**Angular two-finger air gripper for small-part handling**

**Who needs it and why**
Builders of assembly and packing machines pick up small parts at a fast pace. They need a compact gripper whose two fingers swing clear of the part, so that the machine can move straight away from it.

**What it must do**
- Centre the part and grip it from outside or inside.
- Grip with 45 N at each finger, closing, at 5 bar and 30 mm from the finger pivots; at least as much opening.
- Carry 0.45 kg by friction.
- Swing each finger 20° in all: at least 12° outward of parallel and 4° inward.
- Run 180 cycles a minute.

**Limits**
- Length with fingers: 95 mm
- Width with fingers open: 75 mm
- Thickness: 36 mm
- Mass: 400 g

**Air and surroundings**
- Filtered air, 1.5 to 7 bar; proof pressure 10.5 bar. The customer supplies valve and throttles.
- Dry indoor hall, 5 to 50 °C.

**What it must fit**
- Customers' plates, all with M5 screws:
  - two bolts passing through the thickness, 40 mm apart
  - rear: opposite corners of a 42 x 20 mm rectangle, a 28 mm spigot 1.5 mm high, and a 3 mm dowel 18 mm from centre
  - underside: two screws 36 mm apart, and two 3 mm dowels 36 mm apart, 8.5 mm further forward
  - one side: two screws 16 mm apart
- Customers' jaws: two M5 screws 12 mm apart on each finger, with a 3 mm dowel midway.
- M5 air fittings.
- Two 4 mm round cylinder switches, to report open and closed.

**Business**
- 2,000 a year.
- Factory cost below €70, without switches and fittings.

# The design

**What 45 N asks of the piston**

The grip sets the size. 45 N at 30 mm is 1.35 N m on each finger, or 2.7 N m for the pair. If one piston drives both fingers through arms 18 mm long, it must deliver 2,700 / 18 = 150 N, plus friction.

The payload asks less. 0.45 kg weighs 4.4 N, and two jaws at 45 N with a friction of 0.1 hold 9 N. That leaves a factor of two for lifting and braking.

At 7 bar the same parts carry more, and a blocked finger may take the whole thrust alone. Strength is judged there, and the body at 10.5 bar.

**Choosing the bore inside 36 mm**

A 25 mm bore with a 12 mm rod has 491 mm² behind the piston and 378 mm² on the rod side. At 5 bar that gives 245 N and 189 N.

- A 20 mm bore with a 10 mm rod pulls only 118 N. With the same share left for friction it needs arms of about 29 mm, and the open fingertips then span about 87 mm against the 75 allowed.
- A 32 mm bore would end the worry about grip. Its stepped mouth grows to 35 mm, which leaves 0.5 mm of wall on each side of a 36 mm body before any ring groove is cut.

So the bore is 25 mm and the body 32 mm thick. A spring return would save one port, but it would take force from one direction, and both are used for gripping. The cylinder is double acting.

**Turning 6.4 mm of stroke into 20°**

The finger pivots stand 18 mm either side of the bore. Each finger has an arm reaching inward to a pin in the rod's head. The pin runs from 1.6 mm behind the pivot line to 4.8 mm ahead of it, which turns the fingers from 5.1° inward to 14.9° outward.

With arms pointing inward, pushing the rod out opens the fingers. Closing therefore gets the smaller, rod-side area. I accept that, because reversing it needs a more roundabout linkage.

Two links between rod and arms would also work, but they add two links and two pins, whose play adds up at the jaws. Instead each arm ends in an open 7 mm fork. A bare 4 mm pin in the fork would slide, with about 1,060 MPa of contact pressure at 7 bar. A 6.97 mm roller rolls instead and brings this to about 800 MPa (178 N over 2.9 mm). The fingers turn opposite ways, so each has its own roller. If one finger takes all the thrust, the contact reaches about 1,140 MPa, so rollers and fork flanks are hardened and ground.

**One finger for both sides**

The arm is 2.9 mm thick and starts 0.25 mm off the finger's middle plane. Turn one finger over and the two arms pass with 0.5 mm between them, inside a 7 mm clevis. The shop then makes 4,000 of one piece instead of 2,000 each of two, which serves the cost aim.

The blade is 9 x 13.9 mm and ends 37 mm from the pivot. Aluminium would carry its bending, but not the fork's contact pressure without inserts. The finger is milled from 42CrMo4 and only its fork is induction hardened.

A pressed brass bush turns on a hardened 5 mm pin held in both cheeks of the body. The cheeks guide the finger sideways with 0.1 mm of play.

**A body that is also the cylinder**

A separate tube and front head would need another joint, seal and set of screws. One aluminium block holds bore, partition and finger slot. It has about 60 cm³ of metal: 160 g in aluminium, but 470 g in steel, over the limit for the whole gripper.

The cost aim settles how it starts. The undercut switch grooves would each need a slotting pass with a special cutter, while an extrusion die forms them for nothing in 120 m of profile a year. Die casting needs a dearer tool and still has to be bored. So the body is sawn from extruded 6063-T6, bored, drilled, milled and hard anodised. The 42 mm spacing of the rear threads leads to a width of 52 mm.

The bore steps from 28 through 27 and 26 to 25 mm. The O-rings of cap and piston pass grooves and air holes freely, then each meets a 20° ramp where it is first squeezed.

**Guiding the rod and piston**

With one finger loaded at full opening, the tilted fork pushes the rod sideways with 344 x 4.8 / 18 = 92 N. A 3.5 mm land in the partition and a PTFE ring on the piston take this. The load overhangs, so the land sees about 208 N, or 5 MPa on 12 x 3.5 mm. Whether chromed C45 on hard anodising lasts at that isn't shown: an endurance run must settle it, and if the land wears, the partition needs a bush.

The piston is turned aluminium and stays 0.2 mm clear of the bore. Its O-ring is squeezed only 10%, to keep drag low at 1.5 bar. Flats on the rod's head run between the cheeks and keep the drive pin upright. Die-cut nitrile bumpers, 1.5 mm thick, end both strokes.

**Bought parts, air and signals**

Seals, wear ring, magnet ring, circlip, screws and the drive pin are bought. Two M5 ports on the right side lead through 1.5 mm drillings to the chambers. At 180 cycles a minute the piston averages 38 mm/s, so air passes the drilling at about 11 m/s. Strokes five times as quick, to leave time for holding, need 53 m/s. Sound travels at 340 m/s, so the drilling is wide enough. The gripper has no wiring of its own; the switches' cables leave along the grooves.

**Assembly and service**

1. The rod seal goes into the partition. The rod, with rollers and drive pin fitted, enters from the front, since its head cannot pass the partition.
2. A bumper and the piston follow from the rear. The M5 bolt is tightened to 2.5 N m, which clamps with roughly 2,500 N against a pull of 265 N.
3. The cap and circlip close the bore.
4. Air holds the rod out while each finger slides in from its side until its fork meets the roller. The bush is then 0.9 mm off line, and the chamfers on pin and bush catch it.
5. A set screw locks each pivot pin.

Rollers, forks and cheeks can be greased through the open slot. The bushes are filled at assembly and need the pin out to be refilled.

**Check against the brief**

- **Closing grip, 45 N: to be tested, and at risk.** 150 N of the 189 N is needed, leaving 39 N for all friction. I estimate a grip of 50 N with light seal drag. If friction adds a third, 200 N is needed and the grip falls to 43 N; about 5.3 bar would restore it, but the brief sets 5. If the test confirms that friction, the pivots must move out to 19.1 mm, with 6.8 mm of stroke to keep the swing.
- **Opening grip: met by calculation.** 245 N exceeds even the 200 N.
- **Centring, outside and inside: met** within the play of forks and pivots, since one rod moves both fingers alike.
- **Payload, 0.45 kg: met** at 5 bar and a friction of 0.1, with a factor of about two at rest even at 43 N.
- **Swing: to be tested.** It is nominally 20.0°, 14.9° out and 5.1° in. There is no spare: 0.1 mm of extra bumper thickness costs 0.3°, so the first batch is to be measured, and the piston shortened by any stroke that is missing.
- **180 cycles a minute: to be tested** with the customer's throttles and check valves.
- **Length, 95 mm: met**, 85.3 mm at the worst angle.
- **Width, 75 mm: met**, 65 mm open.
- **Thickness, 36 mm: met**, 32 mm.
- **Mass, 400 g: met**, estimated at 330 g.
- **1.5 bar start: to be tested.** With the piston resting on a bumper, air reaches only 248 mm² and gives 37 N, against an estimated 18 N of seal drag.
- **7 bar working and 10.5 bar proof: to be tested.** Hoop stress is about 7 MPa where the cap's seat leaves 2.0 mm of wall beside a switch groove. The thinnest place is 0.8 mm, between that groove and the circlip groove.
- **Surroundings: met** by nitrile seals, good for about -30 to 100 °C, and by coated, greased or stainless metal. The slot is open, so dusty work is excluded.
- **Plates, jaws and fittings: met in size.** The rear spigot must be made to 28 d9 to enter, which the buyer has still to confirm. The side mounting has no dowels, and a robot's round flange needs an adapter.
- **Switches: fit met**; switching points to be tested.
- **2,000 a year: met** by bar, profile and small dies.
- **€70: not costed.** The extruded grooves, the common finger and the one-piece body serve it, but pieces, bought parts and assembly must be priced before release.

One weakness remains outside these targets: if the air fails, the gripper alone loses its grip, and a part could fall on someone or be flung from a moving arm. The instructions therefore require the customer to fit a pilot-operated check valve with a hand vent at each air port. The valve shuts the air in, and the vent frees a part that is still held. Both vents must also be opened before any service, since the gripper stays under pressure with the supply off. These valves are no part of the gripper. The brief leaves only the main valve and the throttles to the customer, so the buyer must be asked to accept these too. Their type is still to be chosen: before release, it has to be tested with this gripper for holding time, for grip at 5 bar and for opening at 1.5 bar.

design.py (build123d, millimetres) builds the pieces and their assembly, and ends with product, the parts list, where each made piece names the folder of its shop programs. Its other words: bodies: what moves as one, the first standing still; joins: how the copies of a body hold; joints: a tree, each at 0 in the pose drawn; flexible: thin and springy; stops: copies that meet at the end of a range; loops: pins that close a linkage; order: each copy with the way it comes from, and how far; show: about six seconds of the product at work; along: threaded on before the wire is fixed; yearly: how many are made in a year; spec: the ratings, loads, sizes and flows of such a product; drives: what moves each axis; tools: tool points with their payload.

FILE: design.py
"""Angular two-finger air gripper, 25 mm bore, double acting."""

from math import atan2, cos, degrees, pi, radians, sin, tan

from build123d import *


# Threads, dowels and edges
M3, M5 = 3, 5
PITCH = {M3: 0.5, M5: 0.8}
RUN_OUT = 2  # pitches of core hole under a blind thread
EDGE = 0.3  # lead-in at mouths and edges
LEAD = 0.5  # lead-in where a seal or a press fit passes
SEAL_RAMP = 20  # degrees
RAMP_LENGTH = round(LEAD / tan(radians(SEAL_RAMP)), 1)
DOWEL_D, DOWEL_CORE_D = 3, 2.8  # H7 seats for ISO 8734 dowels

# Body: y runs along the bore from the rear face
BODY_W, BODY_T, BODY_L = 52, 32, 60
CORNER_R = 0.5
GROOVE_X, GROOVE_D, GROOVE_MOUTH, GROOVE_DEPTH = 11.25, 4.3, 2.95, 4.5  # C-slots, a sliding fit for 4 mm round cylinder switches
SLOT_H, SLOT_Y = 14, 38
PIVOT_X, PIVOT_Y, PIVOT_D = 18, 48, 5
PIVOT_CORE_D, PIVOT_DEPTH, PIVOT_REAMED = 4.8, 31, 30.5  # the pin stands on the hole's floor
DRIFT_D = 3  # hole to knock the pin out
MOUNT_X, MOUNT_Y, MOUNT_D = 20, 15.5, 5.3  # ISO 273 fine clearance for M5 bolts
POCKET_W, POCKET_DEPTH = 9.5, 6  # takes an ISO 4762 M5 head
REAR_X, REAR_Z, REAR_DEPTH = 21, 10, 7  # M5 mounting threads in the rear face, depth
REAR_DOWEL_X = 18  # a dowel clocks the rear face on the host's spigot
SIDE_Y, SIDE_Z, SIDE_DEPTH = 24, 8, 8  # M5 mounting threads in the left side, depth
UNDER_X, UNDER_Y, UNDER_DEPTH = 18, 31, 8  # M5 mounting threads in the underside
UNDER_DOWEL_Y = 39.5  # two dowels locate the underside, on its threads or on the through bolts
MOUNT_DOWEL_DEPTH = 5
OPEN_PORT_Y, CLOSE_PORT_Y, PORT_Z = 9, 29.5, 9  # M5 x 0.8 air ports in the right side
PORT_DEPTH, PORT_FACE_D, PORT_FACE_DEPTH = 5.5, 8, 0.3  # spot face for the fitting's gasket
AIRWAY_D, AIRWAY_DEPTH = 1.5, 19
LOCK_Z = -(BODY_T + SLOT_H) / 4  # set screws in the middle of the lower cheek

# Cylinder. Its sizes are those before hard anodising, which closes each bore by 0.03
# It narrows in steps, so that each O-ring passes grooves and holes freely and is first squeezed on a ramp
BORE_D, BORE_END = 25, 30.5
RELIEF_D, RELIEF_END = BORE_D + 2 * LEAD, 10  # the rear airway ends here, clear of the piston's seal
SEAT_D, SEAT_END = RELIEF_D + 2 * LEAD, 8  # seat of the end cap's seal
MOUTH_D, MOUTH_END = SEAT_D + 2 * LEAD, 3.8  # holds the circlip, and centres on a spigot 28 d9 x 1.5 of the host
RING_Y, RING_GROOVE_D, RING_GROOVE_W = 2.1, 29.4, 1.3  # groove and edge margin to DIN 472
GUIDE_D = 12
GLAND_Y, GLAND_D, GLAND_W = 31.7, 16, 2.5  # groove for the rod seal; the land ahead of it bears the rod

# Finger: the blade runs along y from the pivot, the arm along -x
FINGER_L, FINGER_OUT, FINGER_IN = 37, 5, 4
FINGER_T = SLOT_H - 0.1
HUB_L, ARM_HALF, THROAT_R, HEEL = 10, 6, 5.5, 1.5
ARM_L, ARM_T, ARM_OFFSET, ARM_TIP = 21.5, 2.9, 0.25, 1  # off the middle, so that two like fingers overlap
FORK_W, FORK_ROOT, ARM_ROOT_R = 7, 17.7, 1  # the root stops the finger on its roller at assembly
JAW_FROM_TIP, JAW_PITCH = 5, 12  # M5 threads for the user's jaws
JAW_YS = (FINGER_L - JAW_FROM_TIP, FINGER_L - JAW_FROM_TIP - JAW_PITCH)
DOWEL_Y = sum(JAW_YS) / 2
DOWEL_DEPTH, DOWEL_CORE_DEPTH = 4, 5  # seat for the jaw's dowel

# Pivot
BUSH_SEAT_D, BUSH_PRESS, BUSH_L = 7, 0.03, 13.6
BUSH_BORE_D = PIVOT_D + 0.03  # pressing closes it to the pivot's size
GREASE_D, GREASE_W = 5.4, 3  # grease chamber in the middle of the bush
PIN_D, PIN_CROWN = PIVOT_D - 0.03, 0.8
PIN_L, PIN_LEAD = 29, 0.7
CROWN_R = ((PIN_D / 2) ** 2 + PIN_CROWN**2) / (2 * PIN_CROWN)
NECK_D, NECK_W = 4.2, 3.4  # groove for the set screw
PIN_FOOT = BODY_T / 2 - PIVOT_DEPTH
NECK_Z = LOCK_Z - PIN_FOOT
SET_SCREW_L = 5

# Piston: z runs forward from its rear face
PISTON_D, PISTON_L = BORE_D - 0.4, 13.2  # only the wear ring and the seal touch the bore
PISTON_CORD, PISTON_RING_ID = 2, 21.2  # stretched 1% onto its groove
PISTON_GROOVE_Z, PISTON_GROOVE_D, PISTON_GROOVE_W = 2, 21.4, 2.65  # 10% squeeze, so that it starts at 1.5 bar
WEAR_Z, WEAR_ID, WEAR_GROOVE_W = 5.5, 21.9, 2.65  # groove to ISO 10766
WEAR_OD, WEAR_W, WEAR_SPLIT = BORE_D - 0.1, 2.5, 1
MAGNET_Z, MAGNET_ID, MAGNET_GROOVE_W = 9, 16, 3.15
MAGNET_OD, MAGNET_W, MAGNET_SPLIT = 24, 3, 0.5
BOLT_L, BOLT_HOLE_D, BOLT_HEAD_D, BOLT_HEAD_DEPTH = 12, 5.5, 9, 6.7
RECESS_D, RECESS_DEPTH = 13.5, 1.5  # clears the cap's bead with the bumper squeezed
PILOT_DEPTH = 3  # seat for the rod's end
BOLT_CORD, BOLT_RING_ID, BOLT_RING_DEPTH = 1, 6, 0.8  # O-ring under the rod's end that shuts the bolt hole, 20% squeeze
BOLT_RING_SEAT_D = BOLT_RING_ID + 2 * BOLT_CORD
BUMPER_OD, BUMPER_ID, BUMPER_T = 17.6, 11.4, 1.5  # one stretched onto the rod, one onto the cap; half the piston stays open to the air

# Rod: z runs forward from the piston
ROD_D, ROD_L, ROD_THREAD = GUIDE_D - 0.1, 31, 10  # chrome and anodising leave 0.05 of play
HEAD_D, HEAD_Z, HEAD_FLATS = 15.5, 22.5, SLOT_H - 0.2  # its flats between the cheeks keep the drive pin upright
SHANK_L = HEAD_Z - (HEAD_D - ROD_D) / 2
CLEVIS_W, CLEVIS_DEPTH, CLEVIS_L = 7, 12.5, 12.4  # beyond this length it flares, to lead the forks in
DRIVE_PIN_Z, DRIVE_PIN_D, DRIVE_PIN_L = 26.8, 4, 12
DRIVE_HOLE_D = DRIVE_PIN_D - 0.03  # press fit
ROLLER_D, ROLLER_BORE_D = FORK_W - 0.03, DRIVE_PIN_D + 0.03  # one for each fork, as the two turn opposite ways
ROLLER_W, ROLLER_EDGE = CLEVIS_W / 2 - 0.1, 0.2
CUP_H, CUP_LIP, CUP_FLARE, CUP_HOLLOW = 2, 0.7, 0.25, 1  # U-cup rod seal

# End cap and its ring
CAP_D, CAP_T, CAP_EDGE = SEAT_D - 0.12, 4.6, 0.2
CAP_RIM_D, CAP_RIM_T = MOUTH_D - 0.2, 0.5  # bears on the circlip
CAP_CORD, CAP_RING_ID = 1.5, 24.5
CAP_GROOVE_Z, CAP_GROOVE_D, CAP_GROOVE_W = 1.8, 24.6, 2  # 20% squeeze
CAP_BOSS_D, CAP_BEAD_D, CAP_BEAD_T = ROD_D, 12.7, 0.8  # the rear bumper sits on the boss, behind the bead
RING_T, RING_BACK, RING_END, RING_LUG, RING_EYE = 1.2, 2.9, 1.7, 3.8, 2  # DIN 472 28 x 1.2
RING_GAP, RING_TURN = 48, -50  # degrees between its eyes, and where they point

AXIS_Z = BODY_T / 2
BUMPER_Y = BORE_END - BUMPER_T
PISTON_Y = BUMPER_Y - PISTON_L
ROD_Y = PISTON_Y + PISTON_L - PILOT_DEPTH
DRIVE_Y = ROD_Y + DRIVE_PIN_Z
CAP_Y = RING_Y + RING_T
STROKE = round(PISTON_Y - (CAP_Y + CAP_T + BUMPER_T), 1)  # from bumper to bumper
OPEN_ANGLE = degrees(atan2(DRIVE_Y - PIVOT_Y, PIVOT_X))  # 15 degrees out
SWING = OPEN_ANGLE - degrees(atan2(DRIVE_Y - STROKE - PIVOT_Y, PIVOT_X))  # 20 degrees, to 5 in
RIGHT_PIVOT = Location((PIVOT_X, PIVOT_Y, AXIS_Z), (0, 0, -OPEN_ANGLE))
LEFT_PIVOT = Location((-PIVOT_X, PIVOT_Y, AXIS_Z), (0, 180, -OPEN_ANGLE))  # the same finger, turned over
LOCK_X = PIVOT_X + NECK_D / 2 + SET_SCREW_L

# Ratings
RATED_BAR, MOST_BAR, PROOF_BAR = 5, 7, 10.5
CYCLES_A_MINUTE = 180
GRIP_LENGTH = 30
OPEN_AREA = pi / 4 * BORE_D**2
CLOSE_AREA = OPEN_AREA - pi / 4 * GUIDE_D**2


def tapped_hole(size, depth):
    """A blind thread with its countersink and core hole, at each of the current locations."""
    CounterSinkHole(size / 2, size / 2 + EDGE, depth, counter_sink_angle=90)
    Hole((size - PITCH[size]) / 2, depth + RUN_OUT * PITCH[size])


def body_section():
    """The extruded section, with both switch grooves."""
    with BuildSketch() as section:
        RectangleRounded(BODY_W, BODY_T, CORNER_R)
        with Locations(*[(x, BODY_T / 2 - GROOVE_DEPTH + GROOVE_D / 2) for x in (-GROOVE_X, GROOVE_X)]):
            Circle(GROOVE_D / 2, mode=Mode.SUBTRACT)
            Rectangle(GROOVE_MOUTH, GROOVE_DEPTH, align=(Align.CENTER, Align.MIN), mode=Mode.SUBTRACT)
    return section.sketch


def make_body():
    top = Plane.XY.offset(BODY_T / 2)
    with BuildPart() as body:
        extrude(Plane.XZ * body_section(), amount=-BODY_L)

        # Mouth, cap seat, relief, cylinder bore and rod guide, with the grooves for ring and rod seal
        with BuildSketch():
            Polygon((0, 0), (MOUTH_D / 2 + EDGE, 0), (MOUTH_D / 2, EDGE), (MOUTH_D / 2, MOUTH_END),
                    (SEAT_D / 2, MOUTH_END + RAMP_LENGTH), (SEAT_D / 2, SEAT_END), (RELIEF_D / 2, SEAT_END),
                    (RELIEF_D / 2, RELIEF_END), (BORE_D / 2, RELIEF_END + RAMP_LENGTH), (BORE_D / 2, BORE_END),
                    (GUIDE_D / 2 + EDGE, BORE_END), (GUIDE_D / 2, BORE_END + EDGE), (GUIDE_D / 2, SLOT_Y - EDGE),
                    (GUIDE_D / 2 + EDGE, SLOT_Y), (0, SLOT_Y), align=None)
            with Locations((0, RING_Y)):
                Rectangle(RING_GROOVE_D / 2, RING_GROOVE_W, align=Align.MIN)
            with Locations((0, GLAND_Y)):
                Rectangle(GLAND_D / 2, GLAND_W, align=Align.MIN)
        revolve(axis=Axis.Y, mode=Mode.SUBTRACT)

        # Finger slot, with lead-ins at the sides for the fingers and at the front for the rod's head
        with BuildSketch(Plane.YZ), Locations((SLOT_Y, 0)):
            Rectangle(BODY_L - SLOT_Y, SLOT_H, align=(Align.MIN, Align.CENTER))
        extrude(amount=BODY_W / 2, both=True, mode=Mode.SUBTRACT)
        sides = body.edges().filter_by(Axis.Y).filter_by_position(Axis.Z, -SLOT_H / 2 - EDGE, SLOT_H / 2 + EDGE)
        chamfer(sides.group_by(Axis.Y)[-1], LEAD)
        front = body.edges().filter_by(Axis.X).group_by(Axis.Y)[-1]
        chamfer(front.filter_by_position(Axis.Z, -SLOT_H / 2 - EDGE, SLOT_H / 2 + EDGE), EDGE)

        # Pivot holes through both cheeks
        with Locations(top), Locations((-PIVOT_X, PIVOT_Y), (PIVOT_X, PIVOT_Y)):
            CounterSinkHole(PIVOT_D / 2, PIVOT_D / 2 + EDGE, PIVOT_REAMED, counter_sink_angle=90)
            Hole(PIVOT_CORE_D / 2, PIVOT_DEPTH)
            Hole(DRIFT_D / 2, BODY_T)

        # Through bolts, in pockets that open to the sides
        with BuildSketch(top), Locations((-BODY_W / 2, MOUNT_Y), (BODY_W / 2, MOUNT_Y)):
            SlotCenterToCenter(BODY_W - 2 * MOUNT_X, POCKET_W)
        extrude(amount=-POCKET_DEPTH, mode=Mode.SUBTRACT)
        with Locations(top), Locations((-MOUNT_X, MOUNT_Y), (MOUNT_X, MOUNT_Y)):
            Hole(MOUNT_D / 2, BODY_T)

        # Mounting threads in the rear face, the left side and the underside
        with Locations(Plane.XZ), Locations((-REAR_X, -REAR_Z), (REAR_X, REAR_Z)):
            tapped_hole(M5, REAR_DEPTH)
        with Locations(*[Plane((-BODY_W / 2, SIDE_Y, z), z_dir=(-1, 0, 0)) for z in (-SIDE_Z, SIDE_Z)]):
            tapped_hole(M5, SIDE_DEPTH)
        with Locations(*[Plane((x, UNDER_Y, -BODY_T / 2), z_dir=(0, 0, -1)) for x in (-UNDER_X, UNDER_X)]):
            tapped_hole(M5, UNDER_DEPTH)

        # Dowel holes in the rear face and the underside
        with Locations(Plane((REAR_DOWEL_X, 0, 0), z_dir=(0, -1, 0)),
                       *[Plane((x, UNDER_DOWEL_Y, -BODY_T / 2), z_dir=(0, 0, -1)) for x in (-UNDER_X, UNDER_X)]):
            CounterSinkHole(DOWEL_D / 2, DOWEL_D / 2 + EDGE, MOUNT_DOWEL_DEPTH, counter_sink_angle=90)

        # Air ports, each with a drilling into its chamber
        with Locations(Plane.YZ.offset(BODY_W / 2)), Locations((OPEN_PORT_Y, -PORT_Z), (CLOSE_PORT_Y, PORT_Z)):
            CounterBoreHole(AIRWAY_D / 2, PORT_FACE_D / 2, PORT_FACE_DEPTH, AIRWAY_DEPTH)
            with Locations((0, 0, -PORT_FACE_DEPTH)):
                tapped_hole(M5, PORT_DEPTH)

        # Set screws against the pivot pins
        with Locations(*[Plane((s * BODY_W / 2, PIVOT_Y, LOCK_Z), z_dir=(s, 0, 0)) for s in (-1, 1)]):
            CounterSinkHole(M3 / 2, M3 / 2 + EDGE, BODY_W / 2 - PIVOT_X, counter_sink_angle=90)
    return body.part


def blade_outline():
    """The finger's blade and hub, which have its full thickness."""
    with BuildSketch() as outline:
        Polygon((FINGER_OUT, FINGER_L), (-FINGER_IN, FINGER_L), (-FINGER_IN, ARM_HALF), (-HUB_L, ARM_HALF),
                (-HUB_L, -ARM_HALF), (FINGER_OUT - HEEL, -ARM_HALF), (FINGER_OUT, HEEL - ARM_HALF), align=None)
        fillet(outline.vertices().sort_by_distance((-FINGER_IN, ARM_HALF, 0))[0], THROAT_R)
    return outline.sketch


def make_finger():
    with BuildPart() as finger:
        extrude(blade_outline(), amount=FINGER_T / 2, both=True)
        chamfer(finger.edges().filter_by(Plane.XY), EDGE)

        # Forked arm
        with BuildSketch(Plane.XY.offset(ARM_OFFSET)) as arm:
            with Locations((-HUB_L, 0)):
                Rectangle(ARM_L - HUB_L, 2 * ARM_HALF, align=(Align.MAX, Align.CENTER))
            chamfer(arm.vertices().group_by(Axis.X)[0], ARM_TIP)
            with Locations((-ARM_L, 0)):
                SlotCenterToCenter(2 * (ARM_L - FORK_ROOT), FORK_W, mode=Mode.SUBTRACT)
            chamfer(arm.vertices().group_by(Axis.X)[0].sort_by(Axis.Y)[1:3], LEAD)
        extrude(amount=ARM_T)
        roots = finger.edges().filter_by(Axis.Y).filter_by_position(Axis.X, -HUB_L - EDGE / 2, -HUB_L + EDGE / 2)
        fillet(roots.filter_by_position(Axis.Z, 0, CLEVIS_W / 2), ARM_ROOT_R)

        # Seat for the bush
        with Locations(Plane.XY.offset(FINGER_T / 2), Plane.YX.offset(FINGER_T / 2)):
            CounterSinkHole(BUSH_SEAT_D / 2, BUSH_SEAT_D / 2 + EDGE, FINGER_T, counter_sink_angle=90)

        # Threads and dowel hole for a jaw
        with Locations(*[Plane((-FINGER_IN, y, 0), z_dir=(-1, 0, 0)) for y in JAW_YS]):
            CounterSinkHole(M5 / 2, M5 / 2 + EDGE, FINGER_IN + FINGER_OUT, counter_sink_angle=90)
        with Locations(Plane((-FINGER_IN, DOWEL_Y, 0), z_dir=(-1, 0, 0))):
            CounterSinkHole(DOWEL_D / 2, DOWEL_D / 2 + EDGE, DOWEL_DEPTH, counter_sink_angle=90)
            Hole(DOWEL_CORE_D / 2, DOWEL_CORE_DEPTH)
    return finger.part


def make_pivot_bush():
    with BuildPart() as bush:
        with BuildSketch():
            Circle((BUSH_SEAT_D + BUSH_PRESS) / 2)
            Circle(BUSH_BORE_D / 2, mode=Mode.SUBTRACT)
        extrude(amount=BUSH_L)
        chamfer(bush.edges().filter_by(GeomType.CIRCLE), EDGE)
        with Locations((0, 0, BUSH_L / 2)):
            Cylinder(GREASE_D / 2, GREASE_W, mode=Mode.SUBTRACT)
    return bush.part


def make_roller():
    with BuildPart() as roller:
        with BuildSketch():
            Circle(ROLLER_D / 2)
            Circle(ROLLER_BORE_D / 2, mode=Mode.SUBTRACT)
        extrude(amount=ROLLER_W)
        chamfer(roller.edges().filter_by(GeomType.CIRCLE), ROLLER_EDGE)
    return roller.part


def make_pivot_pin():
    with BuildPart() as pin:
        with BuildSketch(Plane.XZ):
            with BuildLine():
                Polyline((0, PIN_L), (0, 0), (PIN_D / 2 - PIN_LEAD, 0), (PIN_D / 2, PIN_LEAD), (PIN_D / 2, PIN_L - PIN_CROWN))
                RadiusArc((0, PIN_L), (PIN_D / 2, PIN_L - PIN_CROWN), CROWN_R)
            make_face()
            with Locations((NECK_D / 2, NECK_Z)):
                Rectangle(PIN_D, NECK_W, align=(Align.MIN, Align.CENTER), mode=Mode.SUBTRACT)
        revolve(axis=Axis.Z)
    return pin.part


def make_piston_rod():
    with BuildPart() as rod:
        # The rear end is tapered to pass the rod seal
        with BuildSketch(Plane.XZ):
            Polygon((0, 0), (ROD_D / 2 - LEAD, 0), (ROD_D / 2, RAMP_LENGTH), (ROD_D / 2, SHANK_L), (HEAD_D / 2, HEAD_Z),
                    (HEAD_D / 2, ROD_L - LEAD), (HEAD_D / 2 - LEAD, ROD_L), (0, ROD_L), align=None)
        revolve(axis=Axis.Z)
        with Locations(Plane.YX):
            tapped_hole(M5, ROD_THREAD)

        # The head's flats, and the clevis with its flared mouths
        with BuildSketch(Plane.XY.offset(ROD_L)):
            Circle(HEAD_D)
            Rectangle(2 * HEAD_D, HEAD_FLATS, mode=Mode.SUBTRACT)
            Rectangle(CLEVIS_L, CLEVIS_W)
            with PolarLocations((CLEVIS_L + CLEVIS_W) / 2, 2):
                Polygon((-CLEVIS_W, 0), (0, -CLEVIS_W), (0, CLEVIS_W), align=None)
        extrude(amount=-CLEVIS_DEPTH, mode=Mode.SUBTRACT)

        # Seat of the drive pin
        with Locations(Plane((0, HEAD_FLATS / 2, DRIVE_PIN_Z), z_dir=(0, 1, 0))):
            CounterSinkHole(DRIVE_HOLE_D / 2, DRIVE_HOLE_D / 2 + LEAD, HEAD_FLATS, counter_sink_angle=90)
    return rod.part


def make_piston():
    with BuildPart() as piston:
        with BuildSketch(Plane.XZ) as section:
            Rectangle(PISTON_D / 2, PISTON_L, align=Align.MIN)
            chamfer(section.vertices().group_by(Axis.X)[-1], EDGE)
            with Locations((PISTON_GROOVE_D / 2, PISTON_GROOVE_Z)):
                Rectangle(PISTON_D, PISTON_GROOVE_W, align=Align.MIN, mode=Mode.SUBTRACT)
            with Locations((WEAR_ID / 2, WEAR_Z)):
                Rectangle(PISTON_D, WEAR_GROOVE_W, align=Align.MIN, mode=Mode.SUBTRACT)
            with Locations((MAGNET_ID / 2, MAGNET_Z)):
                Rectangle(PISTON_D, MAGNET_GROOVE_W, align=Align.MIN, mode=Mode.SUBTRACT)
        revolve(axis=Axis.Z)

        # Seats for the rod and for the O-ring round the bolt
        with Locations((0, 0, PISTON_L)):
            CounterSinkHole(GUIDE_D / 2, GUIDE_D / 2 + EDGE, PILOT_DEPTH, counter_sink_angle=90)
            Hole(BOLT_RING_SEAT_D / 2, PILOT_DEPTH + BOLT_RING_DEPTH)

        # The bolt's head is sunk below the recess in the rear face
        with Locations(Plane.YX):
            CounterBoreHole(BOLT_HEAD_D / 2, RECESS_D / 2, RECESS_DEPTH, BOLT_HEAD_DEPTH)
        levels = piston.edges(Select.LAST).filter_by(GeomType.CIRCLE).group_by(Axis.Z)
        chamfer([levels[0][0], levels[1].sort_by(SortBy.RADIUS)[0]], EDGE)
        with Locations(Plane.YX):
            Hole(BOLT_HOLE_D / 2, PISTON_L)
    return piston.part


def make_end_cap():
    with BuildPart() as cap:
        with BuildSketch(Plane.XZ) as section:
            Polygon((0, 0), (CAP_RIM_D / 2, 0), (CAP_RIM_D / 2, CAP_RIM_T), (CAP_D / 2, CAP_RIM_T + (CAP_RIM_D - CAP_D) / 2),
                    (CAP_D / 2, CAP_T - CAP_EDGE), (CAP_D / 2 - CAP_EDGE, CAP_T), (0, CAP_T), align=None)
            with Locations((CAP_GROOVE_D / 2, CAP_GROOVE_Z)):
                Rectangle(CAP_D, CAP_GROOVE_W, align=Align.MIN, mode=Mode.SUBTRACT)

            # Boss and bead for the bumper
            Rectangle(CAP_BOSS_D / 2, CAP_T + BUMPER_T, align=Align.MIN)
            with Locations((0, CAP_T + BUMPER_T)):
                Rectangle(CAP_BEAD_D / 2, CAP_BEAD_T, align=Align.MIN)
            chamfer(section.vertices().group_by(Axis.Y)[-1].sort_by(Axis.X)[-1], LEAD)
        revolve(axis=Axis.Z)
    return cap.part


def make_bumper():
    with BuildPart() as bumper:
        with BuildSketch():
            Circle(BUMPER_OD / 2)
            Circle(BUMPER_ID / 2, mode=Mode.SUBTRACT)
        extrude(amount=BUMPER_T)
    return bumper.part


def split_ring(outer, inner, width, split):
    with BuildPart() as ring:
        with BuildSketch():
            Circle(outer / 2)
            Circle(inner / 2, mode=Mode.SUBTRACT)
            Rectangle(split, outer, align=(Align.CENTER, Align.MIN), mode=Mode.SUBTRACT)
        extrude(amount=width)
    return ring.part


def make_magnet_ring():
    return split_ring(MAGNET_OD, MAGNET_ID, MAGNET_W, MAGNET_SPLIT)


def make_wear_ring():
    return split_ring(WEAR_OD, WEAR_ID, WEAR_W, WEAR_SPLIT)


def o_ring(bore, cord):
    with BuildPart() as ring:
        Torus((bore + cord) / 2, cord / 2)
    return ring.part


def make_piston_seal():
    return o_ring(PISTON_RING_ID, PISTON_CORD)


def make_bolt_seal():
    return o_ring(BOLT_RING_ID, BOLT_CORD)


def make_cap_seal():
    return o_ring(CAP_RING_ID, CAP_CORD)


def make_rod_seal():
    """A U-cup with its lips at z = 0, flared as they are before fitting."""
    inner, outer = GUIDE_D / 2, GLAND_D / 2
    with BuildPart() as seal:
        with BuildSketch(Plane.XZ):
            Polygon((inner - CUP_FLARE, 0), (inner - CUP_FLARE + CUP_LIP, 0), ((inner + outer) / 2, CUP_HOLLOW),
                    (outer + CUP_FLARE - CUP_LIP, 0), (outer + CUP_FLARE, 0), (outer, CUP_H), (inner, CUP_H), align=None)
        revolve(axis=Axis.Z)
    return seal.part


def make_retaining_ring():
    outer = RING_GROOVE_D / 2
    eyes = PolarLocations(outer - RING_LUG / 2, 2, -RING_GAP / 2, 2 * RING_GAP).locations
    with BuildPart() as ring:
        with BuildSketch():
            Circle(outer)
            with Locations(((RING_BACK - RING_END) / 2, 0)):
                Circle(outer - (RING_BACK + RING_END) / 2, mode=Mode.SUBTRACT)
            reach = BODY_T * tan(radians(RING_GAP / 2))
            Polygon((0, 0), (BODY_T, -reach), (BODY_T, reach), align=None, mode=Mode.SUBTRACT)
            with Locations(*eyes):
                Circle(RING_LUG / 2)
                Circle(RING_EYE / 2, mode=Mode.SUBTRACT)
        extrude(amount=RING_T)
    return ring.part


def make_drive_pin():
    with BuildPart() as pin:
        Cylinder(DRIVE_PIN_D / 2, DRIVE_PIN_L, align=(Align.CENTER, Align.CENTER, Align.MIN))
        chamfer(pin.edges().filter_by(GeomType.CIRCLE), DRIVE_PIN_D / 10)
    return pin.part


def make_piston_bolt():
    head_d, head_h, key, key_depth = 8.5, 5, 4, 2.75  # ISO 4762 M5
    with BuildPart() as bolt:
        Cylinder(head_d / 2, head_h, align=(Align.CENTER, Align.CENTER, Align.MIN))
        Cylinder(M5 / 2, BOLT_L, align=(Align.CENTER, Align.CENTER, Align.MAX))
        ends = bolt.edges().filter_by(GeomType.CIRCLE).sort_by(Axis.Z)
        chamfer([ends[0], ends[-1]], LEAD)
        with BuildSketch(Plane.XY.offset(head_h)):
            RegularPolygon(key / 2, 6, major_radius=False)
        extrude(amount=-key_depth, mode=Mode.SUBTRACT)
    return bolt.part


def make_set_screw():
    key, key_depth, point = 1.5, 2, 0.35  # ISO 4026 M3
    with BuildPart() as screw:
        Cylinder(M3 / 2, SET_SCREW_L, align=(Align.CENTER, Align.CENTER, Align.MAX))
        chamfer(screw.edges().filter_by(GeomType.CIRCLE).sort_by(Axis.Z)[0], point)
        with BuildSketch():
            RegularPolygon(key / 2, 6, major_radius=False)
        extrude(amount=-key_depth, mode=Mode.SUBTRACT)
    return screw.part


def on_bore(y):
    """A place on the cylinder's axis, with the piece's z pointing forward."""
    return Location((0, y, AXIS_Z), (-90, 0, 0))


if __name__ == "__main__":
    finger, bush, pivot_pin, set_screw = make_finger(), make_pivot_bush(), make_pivot_pin(), make_set_screw()
    roller, bumper = make_roller(), make_bumper()
    assembly = Compound(children=[
        Location((0, 0, AXIS_Z)) * make_body(),  # Body-1
        RIGHT_PIVOT * finger,  # Finger-1
        LEFT_PIVOT * finger,  # Finger-2
        *[Location((s * PIVOT_X, PIVOT_Y, AXIS_Z - BUSH_L / 2)) * bush for s in (1, -1)],  # Pivot bush
        *[Location((s * PIVOT_X, PIVOT_Y, AXIS_Z + PIN_FOOT)) * pivot_pin for s in (1, -1)],  # Pivot pin
        *[Location((s * LOCK_X, PIVOT_Y, AXIS_Z + LOCK_Z), (0, s * 90, 0)) * set_screw for s in (1, -1)],  # Set screw
        on_bore(ROD_Y) * make_piston_rod(),  # Piston rod-1
        Location((0, DRIVE_Y, AXIS_Z - DRIVE_PIN_L / 2)) * make_drive_pin(),  # Drive pin-1
        *[Location((0, DRIVE_Y, AXIS_Z + s * CLEVIS_W / 4 - ROLLER_W / 2)) * roller for s in (1, -1)],  # Roller
        on_bore(PISTON_Y) * make_piston(),  # Piston-1
        on_bore(PISTON_Y + PISTON_GROOVE_Z + PISTON_GROOVE_W / 2) * make_piston_seal(),  # Piston seal-1
        on_bore(PISTON_Y + WEAR_Z + (WEAR_GROOVE_W - WEAR_W) / 2) * make_wear_ring(),  # Wear ring-1
        on_bore(PISTON_Y + MAGNET_Z + (MAGNET_GROOVE_W - MAGNET_W) / 2) * make_magnet_ring(),  # Magnet ring-1
        *[on_bore(y) * bumper for y in (BUMPER_Y, CAP_Y + CAP_T)],  # Bumper
        Location((0, PISTON_Y + BOLT_HEAD_DEPTH, AXIS_Z), (90, 0, 0)) * make_piston_bolt(),  # Piston bolt-1
        on_bore(ROD_Y - BOLT_RING_DEPTH / 2) * make_bolt_seal(),  # Bolt seal-1
        on_bore(GLAND_Y + GLAND_W - CUP_H) * make_rod_seal(),  # Rod seal-1
        on_bore(CAP_Y) * make_end_cap(),  # End cap-1
        on_bore(CAP_Y + CAP_GROOVE_Z + CAP_GROOVE_W / 2) * make_cap_seal(),  # Cap seal-1
        Location((0, RING_Y, AXIS_Z), (-90, 0, RING_TURN)) * make_retaining_ring(),  # Retaining ring-1
    ])

UP, DOWN, FRONT, REAR = [0, 0, 1], [0, 0, -1], [0, 1, 0], [0, -1, 0]
RIGHT_FORK = [cos(radians(OPEN_ANGLE)), -sin(radians(OPEN_ANGLE)), 0]
LEFT_FORK = [-RIGHT_FORK[0], RIGHT_FORK[1], 0]
DRIVE_AT = [0, DRIVE_Y, AXIS_Z]
GRIP_AT = list((RIGHT_PIVOT * Location((-FINGER_IN, GRIP_LENGTH))).position)
CLOSING_N = round(CLOSE_AREA * RATED_BAR / 10)  # 189 N; 245 N opening
GRIP_N = 45  # each finger, closing, at the gripping length

product = {
    "name": "Angular air gripper, 25 mm bore",
    "yearly": 2000,
    "pieces": {
        "Body": {"folder": "body", "material": "aluminium 6063-T6", "finish": "#9b9296 anodised aluminium"},
        "Finger": {"folder": "finger", "material": "alloy steel 42CrMo4", "finish": "blackened steel"},
        "Pivot bush": {"folder": "pivot_bush", "material": "brass C360", "finish": "brass"},
        "Pivot pin": {"folder": "pivot_pin", "material": "bearing steel 100Cr6", "finish": "#6a686c steel"},
        "Roller": {"folder": "roller", "material": "bearing steel 100Cr6", "finish": "steel"},
        "Piston rod": {"folder": "piston_rod", "material": "steel C45", "finish": "chrome"},
        "Piston": {"folder": "piston", "material": "aluminium 6061-T6", "finish": "anodised aluminium"},
        "End cap": {"folder": "end_cap", "material": "aluminium 6061-T6", "finish": "#202024 anodised aluminium"},
        "Bumper": {"folder": "bumper", "material": "rubber NBR", "finish": "black rubber"},
        "Drive pin": {"bought": "ISO 8734 hardened dowel pin 4 x 12", "material": "bearing steel 100Cr6", "finish": "steel"},
        "Piston bolt": {"bought": "ISO4762 M5x12", "finish": "stainless steel"},
        "Set screw": {"bought": "ISO4026 M3x5", "finish": "blackened steel"},
        "Piston seal": {"bought": "ORING 21.2x2", "material": "rubber NBR"},
        "Bolt seal": {"bought": "ORING 6x1", "material": "rubber NBR"},
        "Cap seal": {"bought": "ORING 24.5x1.5", "material": "rubber NBR"},
        "Rod seal": {"bought": "pneumatic U-cup rod seal 12 x 16 x 2, NBR", "material": "rubber NBR", "finish": "black rubber"},
        "Wear ring": {"bought": "split piston guide ring 25 x 21.9 x 2.5, ISO 10766, filled PTFE", "material": "PTFE", "finish": "brown plastic", "flexible": True},
        # The magnet is ferrite powder in nitrile, stiffer and heavier than plain rubber
        "Magnet ring": {"bought": "split magnet ring 24 x 16 x 3, ferrite bonded in NBR", "material": "rubber NBR", "finish": "dark brown rubber", "grams": 2.7},
        "Retaining ring": {"bought": "DIN 472 internal circlip 28 x 1.2", "material": "spring steel", "finish": "blackened steel", "flexible": True},
    },
    "bodies": {
        "frame": ["Body-1"],
        "piston": ["Piston rod-1", "Piston-1", "Drive pin-1", "Piston bolt-1", "Bolt seal-1", "Piston seal-1", "Wear ring-1", "Magnet ring-1", "Bumper-1"],
        "right roller": ["Roller-1"],
        "left roller": ["Roller-2"],
        "right finger": ["Finger-1", "Pivot bush-1"],
        "left finger": ["Finger-2", "Pivot bush-2"],
    },
    "joins": [
        ["Pivot bush-1", "Finger-1", "press"],
        ["Pivot bush-2", "Finger-2", "press"],
        ["Drive pin-1", "Piston rod-1", "press"],
        ["Bumper-1", "Piston rod-1", "press"],
        ["Bumper-2", "End cap-1", "press"],
        ["Retaining ring-1", "Body-1", "snap"],
        ["Piston bolt-1", "Piston rod-1", "glue"],
        ["Set screw-1", "Body-1", "glue"],
        ["Set screw-2", "Body-1", "glue"],
    ],
    "joints": [
        {"name": "stroke", "type": "slide", "on": "frame", "moves": "piston", "at": [0, BORE_END, AXIS_Z], "axis": REAR, "range": [0, STROKE]},
        {"name": "right finger", "type": "hinge", "on": "frame", "moves": "right finger", "at": [PIVOT_X, PIVOT_Y, AXIS_Z], "axis": UP, "range": [0, SWING]},
        {"name": "left finger", "type": "hinge", "on": "frame", "moves": "left finger", "at": [-PIVOT_X, PIVOT_Y, AXIS_Z], "axis": DOWN, "range": [0, SWING]},
        {"name": "right roller", "type": "hinge", "on": "piston", "moves": "right roller", "at": DRIVE_AT, "axis": UP},
        {"name": "left roller", "type": "hinge", "on": "piston", "moves": "left roller", "at": DRIVE_AT, "axis": DOWN},
    ],
    "loops": [
        {"between": ["right finger", "right roller"], "type": "slot", "at": DRIVE_AT, "axis": UP, "along": RIGHT_FORK},
        {"between": ["left finger", "left roller"], "type": "slot", "at": DRIVE_AT, "axis": UP, "along": LEFT_FORK},
    ],
    "stops": [
        {"joint": "stroke", "at": 0, "between": ["Bumper-1", "Body-1"]},
        {"joint": "stroke", "at": STROKE, "between": ["Piston-1", "Bumper-2"]},
    ],
    # Air is the only supply: 1.5 to 7 bar from the host's 5/2 valve. The rear port opens the fingers, the front port closes them.
    # The ratings are those of closing, at 5 and 7 bar and before friction; opening gives 30% more
    "drives": [{"joint": "stroke", "by": ["Body-1", "Piston-1"], "rated": CLOSING_N, "peak": round(CLOSE_AREA * MOST_BAR / 10),
                "speed": round(2 * STROKE * CYCLES_A_MINUTE / 60), "brake": False}],
    # Both fingers share the payload
    "tools": [{"on": "Finger-1", "at": GRIP_AT, "payload_kg": 0.45}],
    # Greased at assembly. Cylinder grease (lithium soap, NLGI 1, fit for NBR), 0.5 g: bore, ramps, rod, all seals and the wear ring.
    # EP grease (lithium soap with MoS2, NLGI 2), 0.5 g: the bushes' chambers, drive pin, rollers, forks and cheeks;
    # rollers, forks and cheeks get more through the open slot every 2 million cycles.
    "order": [
        {"put": ["Body-1"]},
        {"put": ["Rod seal-1"], "from": FRONT, "travel": 30},
        # A nest centres the greased rollers in the clevis, and a shim backs its ears while the pin is pressed
        {"group": "rod", "steps": [
            {"put": ["Piston rod-1"]},
            {"put": ["Roller-2"], "from": FRONT, "travel": 10},
            {"put": ["Roller-1"], "from": FRONT, "travel": 10},
            {"put": ["Drive pin-1"], "from": DOWN, "travel": 15}]},
        {"put": ["@rod"], "from": FRONT, "travel": 38},
        {"put": ["Bumper-1"], "from": REAR, "travel": 32},
        {"group": "piston", "steps": [
            {"put": ["Piston-1"]},
            {"put": ["Wear ring-1"], "from": REAR, "travel": 10},
            {"put": ["Magnet ring-1"], "from": FRONT, "travel": 10},
            {"put": ["Piston seal-1"], "from": REAR, "travel": 8},
            {"put": ["Bolt seal-1"], "from": FRONT, "travel": 8}]},
        {"put": ["@piston"], "from": REAR, "travel": 32},
        {"put": ["Piston bolt-1"], "from": REAR, "travel": 37},  # to 2.5 N m; the head's flats keep the rod from turning
        {"group": "cap", "steps": [
            {"put": ["End cap-1"]},
            {"put": ["Cap seal-1"], "from": FRONT, "travel": 8},
            {"put": ["Bumper-2"], "from": FRONT, "travel": 5}]},
        {"put": ["@cap"], "from": REAR, "travel": 12},
        {"put": ["Retaining ring-1"], "from": REAR, "travel": 5},
        # Air at the rear port holds the rod out on its bumper. A fork pushed home on its roller leaves the bush within reach of the pin's chamfer
        {"group": "right lever", "steps": [{"put": ["Finger-1"]}, {"put": ["Pivot bush-1"], "from": UP, "travel": 16}]},
        {"put": ["@right lever"], "from": RIGHT_FORK, "travel": 35},
        {"put": ["Pivot pin-1"], "from": UP, "travel": 34},
        {"put": ["Set screw-1"], "from": [1, 0, 0], "travel": 8},
        {"group": "left lever", "steps": [{"put": ["Finger-2"]}, {"put": ["Pivot bush-2"], "from": UP, "travel": 16}]},
        {"put": ["@left lever"], "from": LEFT_FORK, "travel": 35},
        {"put": ["Pivot pin-2"], "from": UP, "travel": 34},
        {"put": ["Set screw-2"], "from": [-1, 0, 0], "travel": 8},
    ],
    "show": [
        {"move": {"stroke": STROKE}, "seconds": 1.2},
        {"move": {"stroke": 0}, "seconds": 1.2},
        {"move": {"stroke": DRIVE_Y - PIVOT_Y}, "seconds": 0.8},
        {"move": {"stroke": DRIVE_Y - PIVOT_Y}, "seconds": 1},
        {"move": {"stroke": 0}, "seconds": 0.6},
        {"move": {"stroke": STROKE}, "seconds": 0.6},
        {"move": {"stroke": 0}, "seconds": 0.6},
    ],
    "spec": {
        "size": [65, 85, 32],
        "grams": 330,
        "mates": [["Body-1", "M5"], ["Finger-1", "M5"], ["Finger-2", "M5"]],
        # Each finger gives half of this moment
        "work": [{"drive": "stroke", "by": "fluid", "out": "right finger", "travel": 20, "newtons": 2 * GRIP_N * GRIP_LENGTH, "rated": CLOSING_N}],
        "loads": [{"in": "Body-1", "bar": PROOF_BAR}]
                 + [{"joint": f"{side} finger", "newton_metres": round(OPEN_AREA * MOST_BAR / 20 * PIVOT_X / 1000, 1)} for side in ("right", "left")],
        "flows": [
            {"of": "air", "bar": MOST_BAR, "in": [BODY_W / 2 - 2, OPEN_PORT_Y, AXIS_Z - PORT_Z], "out": [0, OPEN_PORT_Y, AXIS_Z + 10], "bore": 1.2},
            {"of": "air", "bar": MOST_BAR, "in": [BODY_W / 2 - 2, CLOSE_PORT_Y, AXIS_Z + PORT_Z], "out": [0, BORE_END - 3, AXIS_Z - 10], "open": {"stroke": STROKE}, "bore": 1.2},
        ],
    },
}
